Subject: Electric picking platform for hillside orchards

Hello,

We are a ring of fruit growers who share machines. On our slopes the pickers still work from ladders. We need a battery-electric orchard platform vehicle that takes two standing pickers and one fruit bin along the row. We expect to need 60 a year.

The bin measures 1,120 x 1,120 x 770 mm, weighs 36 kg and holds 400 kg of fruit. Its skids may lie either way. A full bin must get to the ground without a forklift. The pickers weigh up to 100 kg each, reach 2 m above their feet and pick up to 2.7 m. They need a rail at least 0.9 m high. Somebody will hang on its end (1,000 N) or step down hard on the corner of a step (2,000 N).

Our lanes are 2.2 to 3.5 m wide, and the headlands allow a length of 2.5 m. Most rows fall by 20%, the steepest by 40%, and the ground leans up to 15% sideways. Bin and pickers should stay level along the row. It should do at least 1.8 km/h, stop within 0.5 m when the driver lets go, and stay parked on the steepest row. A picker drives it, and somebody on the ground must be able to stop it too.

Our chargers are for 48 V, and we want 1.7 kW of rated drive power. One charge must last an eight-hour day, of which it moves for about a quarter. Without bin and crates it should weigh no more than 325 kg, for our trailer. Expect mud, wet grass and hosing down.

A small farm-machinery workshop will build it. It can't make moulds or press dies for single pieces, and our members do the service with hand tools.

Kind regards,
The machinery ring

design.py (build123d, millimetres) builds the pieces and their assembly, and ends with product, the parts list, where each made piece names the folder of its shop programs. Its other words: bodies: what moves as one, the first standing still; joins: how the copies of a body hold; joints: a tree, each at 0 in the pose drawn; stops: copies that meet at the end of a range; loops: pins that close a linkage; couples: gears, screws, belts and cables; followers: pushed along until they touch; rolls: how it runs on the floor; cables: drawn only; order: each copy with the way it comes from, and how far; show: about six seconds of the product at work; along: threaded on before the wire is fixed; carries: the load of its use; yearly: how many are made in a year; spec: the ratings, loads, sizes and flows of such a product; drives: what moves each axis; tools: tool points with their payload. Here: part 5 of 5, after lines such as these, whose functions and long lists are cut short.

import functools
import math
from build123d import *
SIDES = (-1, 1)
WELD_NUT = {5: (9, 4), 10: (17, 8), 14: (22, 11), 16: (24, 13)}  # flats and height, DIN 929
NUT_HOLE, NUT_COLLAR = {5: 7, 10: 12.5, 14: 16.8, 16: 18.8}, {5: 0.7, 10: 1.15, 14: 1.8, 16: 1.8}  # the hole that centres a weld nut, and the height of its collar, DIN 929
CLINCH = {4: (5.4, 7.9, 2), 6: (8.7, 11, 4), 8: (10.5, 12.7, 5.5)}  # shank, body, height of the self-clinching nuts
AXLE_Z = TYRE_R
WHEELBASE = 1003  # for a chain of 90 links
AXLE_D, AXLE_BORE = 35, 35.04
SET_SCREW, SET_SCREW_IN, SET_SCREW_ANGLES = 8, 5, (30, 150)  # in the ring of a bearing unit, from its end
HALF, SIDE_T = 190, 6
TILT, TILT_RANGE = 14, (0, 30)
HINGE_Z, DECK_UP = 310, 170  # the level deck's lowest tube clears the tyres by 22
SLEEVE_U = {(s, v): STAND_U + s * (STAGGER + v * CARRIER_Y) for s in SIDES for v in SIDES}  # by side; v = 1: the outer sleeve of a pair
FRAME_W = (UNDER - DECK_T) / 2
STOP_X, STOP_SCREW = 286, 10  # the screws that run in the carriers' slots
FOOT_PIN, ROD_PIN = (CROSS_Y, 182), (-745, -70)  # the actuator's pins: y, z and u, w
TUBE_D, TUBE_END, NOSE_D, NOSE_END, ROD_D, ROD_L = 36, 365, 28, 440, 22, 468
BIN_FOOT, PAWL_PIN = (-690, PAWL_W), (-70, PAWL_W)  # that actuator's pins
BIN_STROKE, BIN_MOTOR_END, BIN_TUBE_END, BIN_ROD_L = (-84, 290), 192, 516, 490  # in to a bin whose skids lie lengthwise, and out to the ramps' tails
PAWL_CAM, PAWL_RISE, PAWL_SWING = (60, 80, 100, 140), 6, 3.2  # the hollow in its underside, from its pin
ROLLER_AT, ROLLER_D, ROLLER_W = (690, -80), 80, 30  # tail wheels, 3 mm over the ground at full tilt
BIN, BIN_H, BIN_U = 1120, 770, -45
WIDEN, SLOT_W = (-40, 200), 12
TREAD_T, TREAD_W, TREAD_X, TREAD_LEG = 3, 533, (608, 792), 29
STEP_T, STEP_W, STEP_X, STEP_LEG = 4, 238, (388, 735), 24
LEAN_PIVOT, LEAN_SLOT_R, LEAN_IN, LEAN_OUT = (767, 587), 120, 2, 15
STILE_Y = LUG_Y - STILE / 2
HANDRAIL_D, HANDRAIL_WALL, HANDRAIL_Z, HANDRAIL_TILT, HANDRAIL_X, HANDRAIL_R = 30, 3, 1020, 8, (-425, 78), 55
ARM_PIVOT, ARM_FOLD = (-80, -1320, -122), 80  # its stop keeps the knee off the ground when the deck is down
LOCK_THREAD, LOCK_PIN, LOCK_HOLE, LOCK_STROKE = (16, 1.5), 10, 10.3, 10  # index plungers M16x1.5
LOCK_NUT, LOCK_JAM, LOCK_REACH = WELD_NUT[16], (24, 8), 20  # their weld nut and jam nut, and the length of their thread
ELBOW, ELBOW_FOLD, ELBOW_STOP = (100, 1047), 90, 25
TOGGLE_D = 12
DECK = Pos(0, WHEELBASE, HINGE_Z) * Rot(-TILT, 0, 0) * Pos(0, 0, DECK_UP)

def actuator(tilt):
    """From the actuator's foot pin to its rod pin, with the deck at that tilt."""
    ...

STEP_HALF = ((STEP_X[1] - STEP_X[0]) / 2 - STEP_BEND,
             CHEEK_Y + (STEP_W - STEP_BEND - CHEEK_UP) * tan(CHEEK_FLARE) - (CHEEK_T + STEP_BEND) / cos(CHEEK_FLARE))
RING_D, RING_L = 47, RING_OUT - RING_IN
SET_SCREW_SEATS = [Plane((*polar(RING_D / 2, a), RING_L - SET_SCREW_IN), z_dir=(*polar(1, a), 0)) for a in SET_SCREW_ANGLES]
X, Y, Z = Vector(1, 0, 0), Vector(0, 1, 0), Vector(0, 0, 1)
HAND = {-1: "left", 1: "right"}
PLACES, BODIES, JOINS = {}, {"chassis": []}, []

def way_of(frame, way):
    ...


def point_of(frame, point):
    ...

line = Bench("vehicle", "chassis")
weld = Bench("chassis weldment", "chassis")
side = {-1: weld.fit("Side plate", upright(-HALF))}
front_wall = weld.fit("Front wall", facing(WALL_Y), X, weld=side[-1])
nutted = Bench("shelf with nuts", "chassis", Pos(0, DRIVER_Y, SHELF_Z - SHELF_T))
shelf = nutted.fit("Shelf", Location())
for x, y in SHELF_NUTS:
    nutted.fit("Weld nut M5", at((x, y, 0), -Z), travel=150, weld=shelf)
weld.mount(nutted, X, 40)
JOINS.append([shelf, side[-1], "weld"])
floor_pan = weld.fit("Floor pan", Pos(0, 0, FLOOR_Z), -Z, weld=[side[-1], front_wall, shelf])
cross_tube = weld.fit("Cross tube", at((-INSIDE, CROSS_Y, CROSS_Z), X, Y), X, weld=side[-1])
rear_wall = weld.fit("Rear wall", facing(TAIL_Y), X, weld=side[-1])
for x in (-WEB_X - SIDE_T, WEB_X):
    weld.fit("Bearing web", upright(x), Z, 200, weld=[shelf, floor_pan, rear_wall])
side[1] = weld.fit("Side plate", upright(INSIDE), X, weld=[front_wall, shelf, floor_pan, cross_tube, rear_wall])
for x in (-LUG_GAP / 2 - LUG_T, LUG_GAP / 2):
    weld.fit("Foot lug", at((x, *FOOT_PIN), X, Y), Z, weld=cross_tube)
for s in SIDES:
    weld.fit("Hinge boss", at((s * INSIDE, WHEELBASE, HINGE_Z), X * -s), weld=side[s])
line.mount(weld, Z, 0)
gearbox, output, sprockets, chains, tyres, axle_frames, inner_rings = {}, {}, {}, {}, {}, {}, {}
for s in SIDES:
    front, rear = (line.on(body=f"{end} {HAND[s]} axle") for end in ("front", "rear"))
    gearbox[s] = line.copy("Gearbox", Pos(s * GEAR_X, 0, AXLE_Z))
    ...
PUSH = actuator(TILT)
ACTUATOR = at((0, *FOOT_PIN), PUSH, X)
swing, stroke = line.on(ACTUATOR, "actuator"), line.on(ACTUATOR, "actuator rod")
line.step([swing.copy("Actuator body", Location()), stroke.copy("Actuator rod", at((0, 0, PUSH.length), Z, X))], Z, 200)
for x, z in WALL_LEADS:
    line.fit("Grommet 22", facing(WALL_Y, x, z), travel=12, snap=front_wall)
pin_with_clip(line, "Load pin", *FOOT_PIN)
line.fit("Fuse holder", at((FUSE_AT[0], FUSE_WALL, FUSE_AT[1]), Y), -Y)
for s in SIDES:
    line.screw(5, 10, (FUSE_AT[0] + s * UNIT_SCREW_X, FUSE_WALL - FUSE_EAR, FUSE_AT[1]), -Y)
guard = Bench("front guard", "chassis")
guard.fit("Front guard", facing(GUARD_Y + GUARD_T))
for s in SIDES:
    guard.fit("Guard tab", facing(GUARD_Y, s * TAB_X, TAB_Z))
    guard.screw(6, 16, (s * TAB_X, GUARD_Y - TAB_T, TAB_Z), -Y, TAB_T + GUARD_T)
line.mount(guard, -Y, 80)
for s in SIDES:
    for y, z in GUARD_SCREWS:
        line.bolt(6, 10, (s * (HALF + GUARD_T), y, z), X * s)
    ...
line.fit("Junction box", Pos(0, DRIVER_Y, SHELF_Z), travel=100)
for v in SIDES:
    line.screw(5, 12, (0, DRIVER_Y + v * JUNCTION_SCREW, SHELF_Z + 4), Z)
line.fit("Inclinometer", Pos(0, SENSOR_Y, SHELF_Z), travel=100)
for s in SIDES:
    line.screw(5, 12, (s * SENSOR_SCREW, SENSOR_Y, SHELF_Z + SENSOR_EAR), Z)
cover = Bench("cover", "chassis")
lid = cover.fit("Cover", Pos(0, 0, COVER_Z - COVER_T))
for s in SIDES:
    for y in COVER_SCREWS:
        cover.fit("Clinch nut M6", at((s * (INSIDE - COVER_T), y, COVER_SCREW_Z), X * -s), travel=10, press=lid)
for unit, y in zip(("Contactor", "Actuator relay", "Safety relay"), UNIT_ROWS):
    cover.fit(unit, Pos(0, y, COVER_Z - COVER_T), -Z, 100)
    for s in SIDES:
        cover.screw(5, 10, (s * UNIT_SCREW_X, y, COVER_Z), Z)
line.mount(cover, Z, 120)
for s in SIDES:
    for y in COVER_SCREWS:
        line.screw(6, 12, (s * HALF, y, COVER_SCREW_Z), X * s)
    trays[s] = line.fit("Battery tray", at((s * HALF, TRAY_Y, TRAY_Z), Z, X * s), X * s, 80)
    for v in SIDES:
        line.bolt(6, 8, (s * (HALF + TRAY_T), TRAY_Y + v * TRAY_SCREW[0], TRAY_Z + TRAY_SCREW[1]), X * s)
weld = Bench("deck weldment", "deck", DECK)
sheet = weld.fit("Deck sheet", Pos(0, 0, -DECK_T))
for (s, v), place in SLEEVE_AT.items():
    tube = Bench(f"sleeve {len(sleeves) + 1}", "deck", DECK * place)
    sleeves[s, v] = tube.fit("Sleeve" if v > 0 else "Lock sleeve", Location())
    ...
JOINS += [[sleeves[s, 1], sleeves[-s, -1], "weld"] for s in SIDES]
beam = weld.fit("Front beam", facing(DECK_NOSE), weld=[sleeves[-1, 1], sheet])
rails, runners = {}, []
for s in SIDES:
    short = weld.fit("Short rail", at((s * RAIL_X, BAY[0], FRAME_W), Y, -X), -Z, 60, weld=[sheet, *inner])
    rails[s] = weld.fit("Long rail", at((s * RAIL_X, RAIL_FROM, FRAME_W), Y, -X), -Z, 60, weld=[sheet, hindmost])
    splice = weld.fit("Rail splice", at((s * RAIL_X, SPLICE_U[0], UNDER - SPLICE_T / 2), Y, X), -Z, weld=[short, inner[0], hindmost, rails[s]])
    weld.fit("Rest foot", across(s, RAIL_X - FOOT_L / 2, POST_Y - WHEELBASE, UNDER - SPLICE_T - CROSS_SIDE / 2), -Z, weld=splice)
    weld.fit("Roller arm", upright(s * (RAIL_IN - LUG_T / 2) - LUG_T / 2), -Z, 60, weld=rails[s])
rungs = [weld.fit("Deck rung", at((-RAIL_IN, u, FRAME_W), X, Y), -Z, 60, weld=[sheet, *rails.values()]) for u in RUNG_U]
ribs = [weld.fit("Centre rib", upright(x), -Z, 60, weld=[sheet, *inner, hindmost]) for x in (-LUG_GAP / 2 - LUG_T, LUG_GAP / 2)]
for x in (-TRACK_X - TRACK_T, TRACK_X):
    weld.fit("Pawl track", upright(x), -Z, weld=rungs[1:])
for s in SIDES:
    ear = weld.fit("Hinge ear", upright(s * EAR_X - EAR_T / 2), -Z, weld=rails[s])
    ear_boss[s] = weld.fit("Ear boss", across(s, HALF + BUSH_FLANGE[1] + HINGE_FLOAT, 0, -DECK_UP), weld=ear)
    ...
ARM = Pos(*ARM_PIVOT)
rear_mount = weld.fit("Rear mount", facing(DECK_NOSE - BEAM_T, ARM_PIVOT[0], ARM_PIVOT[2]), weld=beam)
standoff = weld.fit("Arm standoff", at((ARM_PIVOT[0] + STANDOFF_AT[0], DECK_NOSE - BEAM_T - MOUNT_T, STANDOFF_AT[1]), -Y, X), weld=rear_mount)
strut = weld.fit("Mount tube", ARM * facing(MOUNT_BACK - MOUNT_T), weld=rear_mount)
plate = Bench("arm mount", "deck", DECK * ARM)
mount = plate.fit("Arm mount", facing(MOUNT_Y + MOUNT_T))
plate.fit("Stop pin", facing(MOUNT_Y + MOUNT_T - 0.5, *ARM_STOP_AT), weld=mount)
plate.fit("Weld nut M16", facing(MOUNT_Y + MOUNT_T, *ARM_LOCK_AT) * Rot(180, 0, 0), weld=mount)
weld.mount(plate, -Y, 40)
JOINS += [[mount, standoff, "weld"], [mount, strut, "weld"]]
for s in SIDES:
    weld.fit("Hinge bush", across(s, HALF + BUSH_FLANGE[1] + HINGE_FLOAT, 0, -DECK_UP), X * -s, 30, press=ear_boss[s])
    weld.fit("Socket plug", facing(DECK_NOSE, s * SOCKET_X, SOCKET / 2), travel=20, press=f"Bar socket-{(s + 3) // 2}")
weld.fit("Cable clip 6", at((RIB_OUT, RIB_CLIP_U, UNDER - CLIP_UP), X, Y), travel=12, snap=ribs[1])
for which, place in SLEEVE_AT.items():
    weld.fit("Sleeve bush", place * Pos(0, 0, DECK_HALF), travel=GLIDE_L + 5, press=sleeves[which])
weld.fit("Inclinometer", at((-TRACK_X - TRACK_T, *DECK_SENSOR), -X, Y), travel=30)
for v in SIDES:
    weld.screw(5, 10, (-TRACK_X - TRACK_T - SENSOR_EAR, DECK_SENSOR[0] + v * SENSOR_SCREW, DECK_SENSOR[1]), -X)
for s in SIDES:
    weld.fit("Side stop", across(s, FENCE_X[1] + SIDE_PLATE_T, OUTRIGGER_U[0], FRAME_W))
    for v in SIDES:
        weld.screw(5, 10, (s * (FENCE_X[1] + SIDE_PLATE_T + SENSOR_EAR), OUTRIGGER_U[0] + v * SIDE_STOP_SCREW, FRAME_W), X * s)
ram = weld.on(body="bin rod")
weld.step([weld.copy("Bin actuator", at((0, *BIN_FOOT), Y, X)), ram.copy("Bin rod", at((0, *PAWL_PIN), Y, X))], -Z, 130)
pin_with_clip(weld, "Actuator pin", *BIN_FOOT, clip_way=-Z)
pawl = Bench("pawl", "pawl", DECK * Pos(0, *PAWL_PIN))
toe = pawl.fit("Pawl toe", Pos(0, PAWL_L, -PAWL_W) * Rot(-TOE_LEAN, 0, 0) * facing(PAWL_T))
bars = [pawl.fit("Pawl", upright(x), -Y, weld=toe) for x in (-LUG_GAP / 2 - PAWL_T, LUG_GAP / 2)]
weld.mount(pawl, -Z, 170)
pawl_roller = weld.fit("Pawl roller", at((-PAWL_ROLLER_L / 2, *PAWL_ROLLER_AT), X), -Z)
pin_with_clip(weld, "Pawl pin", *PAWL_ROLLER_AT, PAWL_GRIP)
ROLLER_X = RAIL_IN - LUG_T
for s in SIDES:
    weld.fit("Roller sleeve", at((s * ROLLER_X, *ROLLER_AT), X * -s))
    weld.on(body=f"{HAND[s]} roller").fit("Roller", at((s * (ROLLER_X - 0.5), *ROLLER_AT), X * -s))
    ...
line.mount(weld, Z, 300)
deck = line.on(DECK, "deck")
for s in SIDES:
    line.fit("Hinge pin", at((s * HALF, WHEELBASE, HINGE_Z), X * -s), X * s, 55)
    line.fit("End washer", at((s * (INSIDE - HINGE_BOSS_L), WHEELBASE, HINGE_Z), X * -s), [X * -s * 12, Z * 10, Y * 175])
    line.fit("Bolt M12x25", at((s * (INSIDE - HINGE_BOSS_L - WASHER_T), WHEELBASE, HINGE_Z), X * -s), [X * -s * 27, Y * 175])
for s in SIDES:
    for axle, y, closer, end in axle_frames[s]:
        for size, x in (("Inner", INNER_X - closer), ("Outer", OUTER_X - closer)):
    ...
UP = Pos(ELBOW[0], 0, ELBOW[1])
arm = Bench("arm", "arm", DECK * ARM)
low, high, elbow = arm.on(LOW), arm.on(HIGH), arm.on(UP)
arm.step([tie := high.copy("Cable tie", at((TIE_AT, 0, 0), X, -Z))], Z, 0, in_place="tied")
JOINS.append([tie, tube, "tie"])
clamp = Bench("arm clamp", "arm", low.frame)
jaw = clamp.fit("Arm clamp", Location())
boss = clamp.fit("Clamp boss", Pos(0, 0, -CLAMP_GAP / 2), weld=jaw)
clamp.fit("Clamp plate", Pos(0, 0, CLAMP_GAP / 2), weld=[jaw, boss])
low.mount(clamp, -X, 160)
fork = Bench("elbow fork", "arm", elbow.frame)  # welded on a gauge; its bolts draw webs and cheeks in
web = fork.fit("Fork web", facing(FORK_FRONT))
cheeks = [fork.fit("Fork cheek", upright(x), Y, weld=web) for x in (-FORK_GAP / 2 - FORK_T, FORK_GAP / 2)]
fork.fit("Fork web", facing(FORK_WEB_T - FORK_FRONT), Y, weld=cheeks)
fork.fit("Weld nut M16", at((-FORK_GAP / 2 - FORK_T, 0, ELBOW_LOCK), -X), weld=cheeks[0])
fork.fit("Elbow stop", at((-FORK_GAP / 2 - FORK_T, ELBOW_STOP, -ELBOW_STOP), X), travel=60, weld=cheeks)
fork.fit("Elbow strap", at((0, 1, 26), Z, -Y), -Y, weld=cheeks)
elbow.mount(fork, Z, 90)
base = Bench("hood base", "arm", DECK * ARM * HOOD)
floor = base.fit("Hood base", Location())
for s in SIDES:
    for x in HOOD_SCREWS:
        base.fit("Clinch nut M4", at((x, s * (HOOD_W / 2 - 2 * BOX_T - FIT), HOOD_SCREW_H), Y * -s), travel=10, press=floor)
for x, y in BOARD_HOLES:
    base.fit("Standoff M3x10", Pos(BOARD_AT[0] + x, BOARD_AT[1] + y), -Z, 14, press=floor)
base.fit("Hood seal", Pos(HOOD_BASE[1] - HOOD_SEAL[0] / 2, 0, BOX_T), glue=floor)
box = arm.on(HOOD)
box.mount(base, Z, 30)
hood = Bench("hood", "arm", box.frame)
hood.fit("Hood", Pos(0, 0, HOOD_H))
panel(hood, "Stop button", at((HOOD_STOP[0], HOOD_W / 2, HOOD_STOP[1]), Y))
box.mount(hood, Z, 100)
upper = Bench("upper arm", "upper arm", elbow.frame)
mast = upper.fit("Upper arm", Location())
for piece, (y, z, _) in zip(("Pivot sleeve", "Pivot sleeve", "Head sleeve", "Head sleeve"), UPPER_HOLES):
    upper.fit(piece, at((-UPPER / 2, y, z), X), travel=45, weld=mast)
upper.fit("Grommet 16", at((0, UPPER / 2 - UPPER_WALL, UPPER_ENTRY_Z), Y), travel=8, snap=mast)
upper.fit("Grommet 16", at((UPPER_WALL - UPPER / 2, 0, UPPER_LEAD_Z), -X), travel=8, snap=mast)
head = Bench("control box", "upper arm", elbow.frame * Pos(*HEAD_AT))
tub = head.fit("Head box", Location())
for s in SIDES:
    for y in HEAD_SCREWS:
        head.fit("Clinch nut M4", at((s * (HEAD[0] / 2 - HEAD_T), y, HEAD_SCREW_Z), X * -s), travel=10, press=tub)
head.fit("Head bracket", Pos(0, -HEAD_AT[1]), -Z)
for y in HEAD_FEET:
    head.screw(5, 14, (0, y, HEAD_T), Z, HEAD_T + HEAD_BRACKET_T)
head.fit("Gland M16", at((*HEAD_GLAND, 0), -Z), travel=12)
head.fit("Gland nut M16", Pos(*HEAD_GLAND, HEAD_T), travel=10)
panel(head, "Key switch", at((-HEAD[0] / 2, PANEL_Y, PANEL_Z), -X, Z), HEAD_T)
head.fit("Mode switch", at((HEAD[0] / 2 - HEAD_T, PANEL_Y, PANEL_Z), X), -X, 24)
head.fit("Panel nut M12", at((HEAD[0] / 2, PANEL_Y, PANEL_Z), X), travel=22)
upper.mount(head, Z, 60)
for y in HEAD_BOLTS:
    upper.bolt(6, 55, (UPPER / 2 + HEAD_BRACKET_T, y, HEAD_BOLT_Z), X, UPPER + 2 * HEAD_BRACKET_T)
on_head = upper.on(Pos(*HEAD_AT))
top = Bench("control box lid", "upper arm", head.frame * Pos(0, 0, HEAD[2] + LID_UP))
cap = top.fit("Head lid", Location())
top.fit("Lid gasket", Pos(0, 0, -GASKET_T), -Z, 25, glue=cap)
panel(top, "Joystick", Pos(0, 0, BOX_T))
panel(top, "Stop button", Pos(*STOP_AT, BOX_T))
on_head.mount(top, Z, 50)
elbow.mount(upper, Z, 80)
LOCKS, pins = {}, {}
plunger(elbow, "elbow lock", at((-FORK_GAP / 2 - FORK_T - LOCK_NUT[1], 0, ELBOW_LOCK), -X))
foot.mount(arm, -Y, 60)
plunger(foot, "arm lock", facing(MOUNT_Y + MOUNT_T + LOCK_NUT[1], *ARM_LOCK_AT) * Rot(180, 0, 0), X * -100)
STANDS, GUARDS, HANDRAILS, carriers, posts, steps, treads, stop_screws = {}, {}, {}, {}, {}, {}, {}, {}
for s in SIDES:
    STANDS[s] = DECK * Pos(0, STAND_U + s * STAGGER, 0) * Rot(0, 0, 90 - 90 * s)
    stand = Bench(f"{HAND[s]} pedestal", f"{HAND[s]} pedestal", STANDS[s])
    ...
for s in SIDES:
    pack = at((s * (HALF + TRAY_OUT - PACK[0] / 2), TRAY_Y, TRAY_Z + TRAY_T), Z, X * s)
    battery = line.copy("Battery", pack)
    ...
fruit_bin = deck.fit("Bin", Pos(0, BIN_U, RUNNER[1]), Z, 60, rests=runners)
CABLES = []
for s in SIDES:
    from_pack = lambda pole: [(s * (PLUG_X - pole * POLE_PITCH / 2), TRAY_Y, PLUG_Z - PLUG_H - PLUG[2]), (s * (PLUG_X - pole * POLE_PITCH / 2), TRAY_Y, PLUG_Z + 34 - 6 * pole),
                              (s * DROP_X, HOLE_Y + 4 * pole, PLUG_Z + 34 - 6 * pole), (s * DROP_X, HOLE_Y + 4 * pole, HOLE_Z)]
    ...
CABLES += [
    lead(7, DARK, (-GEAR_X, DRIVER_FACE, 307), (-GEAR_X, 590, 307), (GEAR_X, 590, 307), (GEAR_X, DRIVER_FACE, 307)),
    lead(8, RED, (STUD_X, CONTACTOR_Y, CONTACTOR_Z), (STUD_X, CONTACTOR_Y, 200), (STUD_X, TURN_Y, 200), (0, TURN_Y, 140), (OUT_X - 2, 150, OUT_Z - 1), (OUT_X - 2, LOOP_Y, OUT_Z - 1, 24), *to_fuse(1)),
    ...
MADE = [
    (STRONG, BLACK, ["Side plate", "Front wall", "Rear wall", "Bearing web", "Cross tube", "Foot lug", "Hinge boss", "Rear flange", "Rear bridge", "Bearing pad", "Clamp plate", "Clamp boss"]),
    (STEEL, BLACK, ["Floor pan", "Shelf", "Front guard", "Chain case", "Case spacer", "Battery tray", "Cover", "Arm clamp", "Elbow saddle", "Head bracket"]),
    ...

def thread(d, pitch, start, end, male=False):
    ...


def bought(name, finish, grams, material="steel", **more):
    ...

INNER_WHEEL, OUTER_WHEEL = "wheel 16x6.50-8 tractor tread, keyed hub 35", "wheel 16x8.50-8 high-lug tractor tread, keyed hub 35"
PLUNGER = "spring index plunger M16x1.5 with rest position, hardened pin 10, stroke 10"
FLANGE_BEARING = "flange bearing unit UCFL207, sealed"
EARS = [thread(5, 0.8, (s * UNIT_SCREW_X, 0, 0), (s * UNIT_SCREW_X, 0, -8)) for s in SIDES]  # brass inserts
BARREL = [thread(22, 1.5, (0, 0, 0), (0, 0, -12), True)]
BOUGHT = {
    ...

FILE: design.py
    "Load pin": bought("load pin 16, 15 kN, with amplifier and fail-safe limit contact, 10 to 60 V, IP67", "steel", 260, "stainless steel 420"),
    "Inclinometer": bought("two-axis safety inclinometer with analogue outputs and limit contact, 10 to 60 V, IP67", "black plastic", 60, "PBT-GF30"),
    "Inner tyre": bought(INNER_WHEEL, "#303034 rubber", 4000, "rubber"),
    "Inner rim": bought(INNER_WHEEL, "#b3161d paint", 2300),
    "Outer tyre": bought(OUTER_WHEEL, "#303034 rubber", 5000, "rubber"),
    "Outer rim": bought(OUTER_WHEEL, "#b3161d paint", 2700),
    "Bearing housing": bought(FLANGE_BEARING, "dark grey paint", 930, "cast iron"),
    "Bearing ring": bought(FLANGE_BEARING, "steel", 270),
    "Locking ring": bought(FLANGE_BEARING, "steel", 265, threads=[thread(SET_SCREW, 1.25, seat.origin, seat.origin - seat.z_dir * (RING_D - AXLE_BORE) / 2) for seat in SET_SCREW_SEATS]),
    "Circlip 35": bought("circlip DIN 471 35x1.5", "blackened steel", 4, "spring steel", flexible=True),
    "Sprocket": bought("sprocket ISO 606 16B-1, 11 teeth, on a weld-in hub 55 x 85, bore 35 with keyway", "blackened steel", 1400),
    "Chain": bought("roller chain ISO 606 16B-1, 90 links with connecting link", "blackened steel", 6160),
    "Battery": bought("LiFePO4 battery pack 16S 51.2 V 30 Ah with 80 A fuse, protection board and thermistor, metal case, one finger-safe two-pole socket", "#45484e paint", 13000),
    "Battery plug": bought("keyed two-pole battery plug 120 A with latch and sealing hood, finger-safe, IP67", "red plastic", 110, "PC"),
    "Battery strap": bought("lashing strap 25 mm with cam buckle, 2.5 kN", "black plastic", 55, "fabric"),
    "Controller": bought("regenerative DC motor controller 48 V, 30 A rated, limited to 60 A, with enable input, ramped quick stop, brake output and precharge", "#a82832 plastic", 1100, "aluminium"),
    "Junction box": bought("junction box with 36 spring terminals, IP65", "grey plastic", 300, "PC"),
    "Contactor": bought("main contactor 48 V 125 A", "black plastic", 480, "PBT-GF30", threads=EARS),
    "Actuator relay": bought("reversing relay pair 48 V 30 A with mirror contacts and self-resetting 10 A breaker", "black plastic", 260, "PBT-GF30", threads=EARS),
    "Safety relay": bought("two-channel safety relay 48 V with cross-fault detection, one instant and three delayed contacts 60 V DC 2 A, sealed", "black plastic", 240, "PBT-GF30", threads=EARS),
    "Fuse holder": bought("splash-proof fuse holder with 100 A 80 V strip fuse and 2 A tap", "black plastic", 140, "PBT-GF30"),
    "Plunger body": bought(PLUNGER, "zinc steel", 55, threads=[thread(*LOCK_THREAD, (0, 0, 0), (0, 0, -LOCK_REACH), True)]),
    "Plunger pin": bought(PLUNGER, "steel", 50),
    "Roller": bought("polyamide wheel 80 x 30, plain bore 16", "grey plastic", 120, "PA6"),
    "Bin": bought("vented fruit bin 1120 x 1120 x 770", "#4f8068 plastic", 36000, "HDPE", prop=True),
    "Crate": bought("picking crate 500 x 300 x 230, open bottom", "#f0d030 plastic", 1900, "PP", prop=True),
    "Chute": bought("drop-bottom picking bag, coated cloth", "#0c7670 plastic", 500, "fabric", prop=True),
    "Socket plug": bought("ribbed tube plug 45 x 45", "black plastic", 12, "LDPE"),
    "Sleeve plug": bought("ribbed tube plug 50 x 50", "black plastic", 14, "LDPE"),
    "Sleeve bush": bought("telescope bush for tube 40 x 40 in 50 x 50 x 2", "black plastic", 32, "acetal (POM)"),
    "Carrier slider": bought("telescope slider for tube 40 x 40 x 2.5 in 50 x 50 x 2", "black plastic", 70, "acetal (POM)"),
    "Rail plug": bought("ribbed tube plug 30", "black plastic", 6, "LDPE"),
    "Grommet 22": bought("grommet 18 x 22 for 6 mm plate", "black rubber", 4, "rubber EPDM"),
    "Grommet 16": bought("grommet 12 x 16 for 2 mm plate", "black rubber", 2, "rubber EPDM"),
    "Hatch plug": bought("blanking grommet 100 for 1.5 mm sheet", "black rubber", 30, "rubber EPDM"),
    "Cable bush": bought("push-in cable bush 12", "black plastic", 1, "PA6"),
    "Arm plug": bought("ribbed tube plug 45 with cable grommet", "black plastic", 12, "LDPE"),
    "Cable clip 2": bought("barbed cable clip 8 for a 6 mm hole in 2 mm plate", "black plastic", 2, "PA6"),
    "Cable clip 6": bought("barbed stand-off cable clip 8 for a 6 mm hole in 6 mm plate", "black plastic", 3, "PA6"),
    "Clinch nut M8": bought("self-clinching nut M8 for aluminium sheet", "zinc steel", 4, threads=[thread(8, 1.25, (0, 0, CLINCH[8][2]), (0, 0, -0.9))]),
    "Cable tie": bought("cable tie 8 mm", "black plastic", 3, "PA6"),
    "Joystick": bought("two-axis Hall joystick 5 V with enabling button 60 V 1 A, IP65, 22 mm mount", "black plastic", 110, "PA6", threads=BARREL),
    "Stop button": bought("latching emergency stop switch 22 mm, 2 NC, 60 V 2 A", "red plastic", 70, "PA6", threads=BARREL),
    "Side stop": bought("latching emergency stop switch in a narrow sealed box, 2 NC, 60 V 2 A, IP67", "red plastic", 160, "PA6"),
    "Key switch": bought("key switch 22 mm, 60 V 2 A", "black plastic", 80, "PA6", threads=BARREL),
    "Mode switch": bought("sealed toggle switch 12 mm, three positions, 60 V 2 A", "black plastic", 30, "PA6", threads=[thread(TOGGLE_D, 0.75, (0, 0, 0), (0, 0, 8), True)]),
    "Panel nut M12": bought("panel nut M12x0.75", "zinc steel", 2, threads=[thread(TOGGLE_D, 0.75, (0, 0, 0), (0, 0, 2.5))]),
    "Panel nut M22": bought("panel nut M22x1.5", "black plastic", 3, "PA6", threads=[thread(22, 1.5, (0, 0, 0), (0, 0, 6))]),
    "Gland M16": {"bought": "GLAND M16"},
    "Gland nut M16": bought("gland lock nut M16x1.5", "grey plastic", 2, "PA6", threads=[thread(16, 1.5, (0, 0, 0), (0, 0, 5))]),
    **{f"Weld nut M{d}": bought(f"weld nut DIN 929 M{d}x{pitch}", "steel", grams, threads=[thread(d, pitch, (0, 0, -NUT_COLLAR[d]), (0, 0, WELD_NUT[d][1]))])
       for d, pitch, grams in ((5, 0.8, 2), (10, 1.5, 11), (14, 2, 21), (*LOCK_THREAD, 29))},
    "Disc spring 20": bought("disc spring DIN 2093 A20", "blackened steel", 2, "spring steel"),
    "Disc spring 63": bought("disc spring DIN 2093 B63", "blackened steel", 46, "spring steel"),
    "Jam nut M16": bought("thin nut DIN 439 M16x1.5", "zinc steel", 20, threads=[thread(*LOCK_THREAD, (0, 0, 0), (0, 0, LOCK_JAM[1]))]),
    "Key 10x8x80": bought("parallel key DIN 6885 A 10x8x80", "steel", 49),
    "Key 10x8x70": bought("parallel key DIN 6885 A 10x8x70", "steel", 43),
    "E-clip 12": {"bought": "DIN6799 12"},
}
STANDARDS = {"Bolt": "ISO4017", "Screw": "ISO7380", "Set screw": "ISO4026", "Lock nut": "ISO7040", "Washer": "ISO7089", "Clinch nut": "CLINCH", "Standoff": "STANDOFF"}
PIECES = {name: {"folder": name.lower().replace(" ", "_"), "material": material, "finish": finish} for material, finish, names in MADE for name in names}
PIECES |= BOUGHT
PIECES |= {name: {"bought": f"{STANDARDS[name.rpartition(' ')[0]]} {name.rpartition(' ')[2]}"} for name in PLACES if name not in PIECES}


def hinge(name, on, moves, frame, point, axis, **more):
    return {"name": name, "type": "hinge", "on": on, "moves": moves, "at": point_of(frame, point), "axis": way_of(frame, axis), **more}


GROUND = Location()
STROKE = [actuator(tilt).length - PUSH.length for tilt in TILT_RANGE]
JOINTS = [
    *[hinge(f"{end} {HAND[s]} drive", "chassis", f"{end} {HAND[s]} axle", GROUND, (s * HALF, y, AXLE_Z), X) for s in SIDES for end, y in (("front", 0), ("rear", WHEELBASE))],
    hinge("deck tilt", "chassis", "deck", GROUND, (0, WHEELBASE, HINGE_Z), -X, range=[tilt - TILT for tilt in TILT_RANGE]),
    hinge("actuator swing", "chassis", "actuator", GROUND, (0, *FOOT_PIN), X),
    {"name": "actuator stroke", "type": "slide", "on": "actuator", "moves": "actuator rod", "at": point_of(ACTUATOR, (0, 0, NOSE_END)), "axis": PUSH.normalized(), "range": STROKE},
    hinge("arm fold", "deck", "arm", DECK, ARM_PIVOT, -Y, range=[0, ARM_FOLD], after={"arm lock": LOCK_STROKE}, holds_by=[pins["arm lock"], "Clamp plate-1"]),
    hinge("elbow", "arm", "upper arm", DECK * ARM * UP, (0, 0, 0), -X, range=[0, ELBOW_FOLD], after={"elbow lock": LOCK_STROKE}, holds_by=[pins["elbow lock"], "Upper arm-1"]),
    {"name": "bin stroke", "type": "slide", "on": "deck", "moves": "bin rod", "at": point_of(DECK, (0, *PAWL_PIN)), "axis": way_of(DECK, Y), "range": BIN_STROKE},
    hinge("pawl", "bin rod", "pawl", DECK, (0, *PAWL_PIN), -X, range=[0, PAWL_SWING], after={"bin stroke": BIN_STROKE[1]}),
    *[{"name": name, "type": "slide", "on": body, "moves": name, "at": place.position, "axis": way_of(place, Z), "range": [0, LOCK_STROKE]} for name, (body, place) in LOCKS.items()],
]
STOPS = [{"joint": "arm fold", "at": a, "between": ["Clamp plate-1", "Stop pin-1"]} for a in (0, ARM_FOLD)]
STOPS += [{"joint": "elbow", "at": a, "between": ["Upper arm-1", "Elbow stop-1"]} for a in (0, ELBOW_FOLD)]
for n, s in enumerate(SIDES, 1):
    hand = HAND[s]
    JOINTS += [
        {"name": f"{hand} width", "type": "slide", "on": "deck", "moves": f"{hand} pedestal", "at": point_of(DECK, (s * STOP_X, SLEEVE_U[s, -1], FRAME_W)), "axis": X * s,
         "range": WIDEN, "after": {f"{hand} width lock": LOCK_STROKE}, "holds_by": [pins[f"{hand} width lock"], carriers[s, -1]]},
        hinge(f"{hand} lean", f"{hand} pedestal", f"{hand} guard", GUARDS[s], (0, 0, 0), Y, range=[0, LEAN_IN + LEAN_OUT], holds_by=[posts[s, 1], f"Cheek A-{n}"]),
        hinge(f"{hand} roller", "deck", f"{hand} roller", DECK, (s * ROLLER_X, *ROLLER_AT), X),
    ]
    STOPS += [{"joint": f"{hand} width", "at": width, "between": [carriers[s, 1], stop_screws[s, 1]]} for width in WIDEN]

product = {
    "name": "Orchard harvesting platform vehicle",
    "yearly": 60,
    "pieces": PIECES,
    "bodies": BODIES,
    "joins": JOINS,
    "joints": JOINTS,
    "stops": STOPS,
    "loops": [{"between": ["actuator rod", "deck"], "at": point_of(DECK, (0, *ROD_PIN)), "axis": X}],
    "followers": [{"joint": "pawl", "between": [bars[0], pawl_roller], "toward": 1}],
    "couples": [{"follows": f"rear {HAND[s]} drive", "drive": f"front {HAND[s]} drive", "between": sprockets[s][::-1], "belt": chains[s]} for s in SIDES],
    "rolls": {"along": -Y, "wheels": [[body.replace("axle", "drive"), tyre] for body, tyre in tyres.items()]},
    # 0.85 kW at 3,000 rpm is 2.7 N m; through 115:1 at 90% that is 280 N m, 800 at 60 A, and 2 km/h.
    # Laden, a side asks 270 N m on 20%, 440 on 40%, and 660 for the seconds of a skid turn. The actuator lifts the laden deck off its rests with 9.6 kN on 20%.
    # Parked laden on 40%, a brake holds 3.3 N m of its 5. The full bin pulls on the pawl with 1.4 kN when the deck is tipped.
    # The actuators have no brakes of their own: their screws lock themselves
    "drives": [*[{"joint": f"front {HAND[s]} drive", "by": [gearbox[s], output[s]], "rated": 280, "peak": 800, "speed": 156, "brake": True} for s in SIDES],
               {"joint": "actuator stroke", "by": ["Actuator body-1", "Actuator rod-1"], "rated": 10000, "peak": 12000, "speed": 10, "brake": True},
               {"joint": "bin stroke", "by": ["Bin actuator-1", "Bin rod-1"], "rated": 2500, "peak": 3000, "speed": 20, "brake": True}],
    "tools": [{"on": fruit_bin, "at": point_of(DECK, (0, BIN_U, BIN_H / 2)), "payload_kg": 400},
              *[{"on": treads[s], "at": point_of(STANDS[s], (sum(TREAD_X) / 2, 0, TREAD_W)), "payload_kg": 100} for s in SIDES]],
    "cables": CABLES,
    "order": line.steps,
    "show": [{"move": {"elbow lock": LOCK_STROKE, "left width lock": LOCK_STROKE, "right width lock": LOCK_STROKE}, "seconds": 0.2},
             {"move": {"actuator stroke": STROKE[0], "elbow": 50}, "seconds": 1},
             {"move": {"bin stroke": BIN_STROKE[1], "elbow": 0}, "seconds": 0.7},
             {"move": {"bin stroke": 0, "left width": WIDEN[1], "right width": WIDEN[1], "left lean": 12, "right lean": 12}, "seconds": 1},
             {"move": {"elbow lock": 0, "left width lock": 0, "right width lock": 0}, "seconds": 0.2},
             {"move": {"roll": 1200}, "seconds": 1.3},
             {"move": {"arm lock": LOCK_STROKE}, "seconds": 0.2},
             {"move": {"actuator stroke": STROKE[1], "arm fold": ARM_FOLD}, "seconds": 1.5},
             {"move": {"arm lock": 0}, "seconds": 0.2}],
    "carries": [{"on": runners, "newtons": 4000}, *[{"on": [floor], "newtons": 1000} for s in SIDES for floor in (treads[s], steps[s])]],
    "spec": {"grams": 325000, "volts": 48, "watts": 1700, "run_hours": 8,
             # a picker who hangs on the end of a handrail, and one who steps down onto the inner corner of a step
             "loads": [{"on": HANDRAILS[1][0], "newtons": 1000, "way": way_of(DECK, -Z), "at": point_of(HANDRAILS[1][1], (HANDRAIL_X[0] + 20, -STILE_Y, HANDRAIL_D / 2))},
                       {"on": steps[1], "newtons": 2000, "way": way_of(DECK, -Z), "at": point_of(STANDS[1], (STEP_X[0] + 50, STEP_HALF[1] - 50, STEP_W))}]},
}
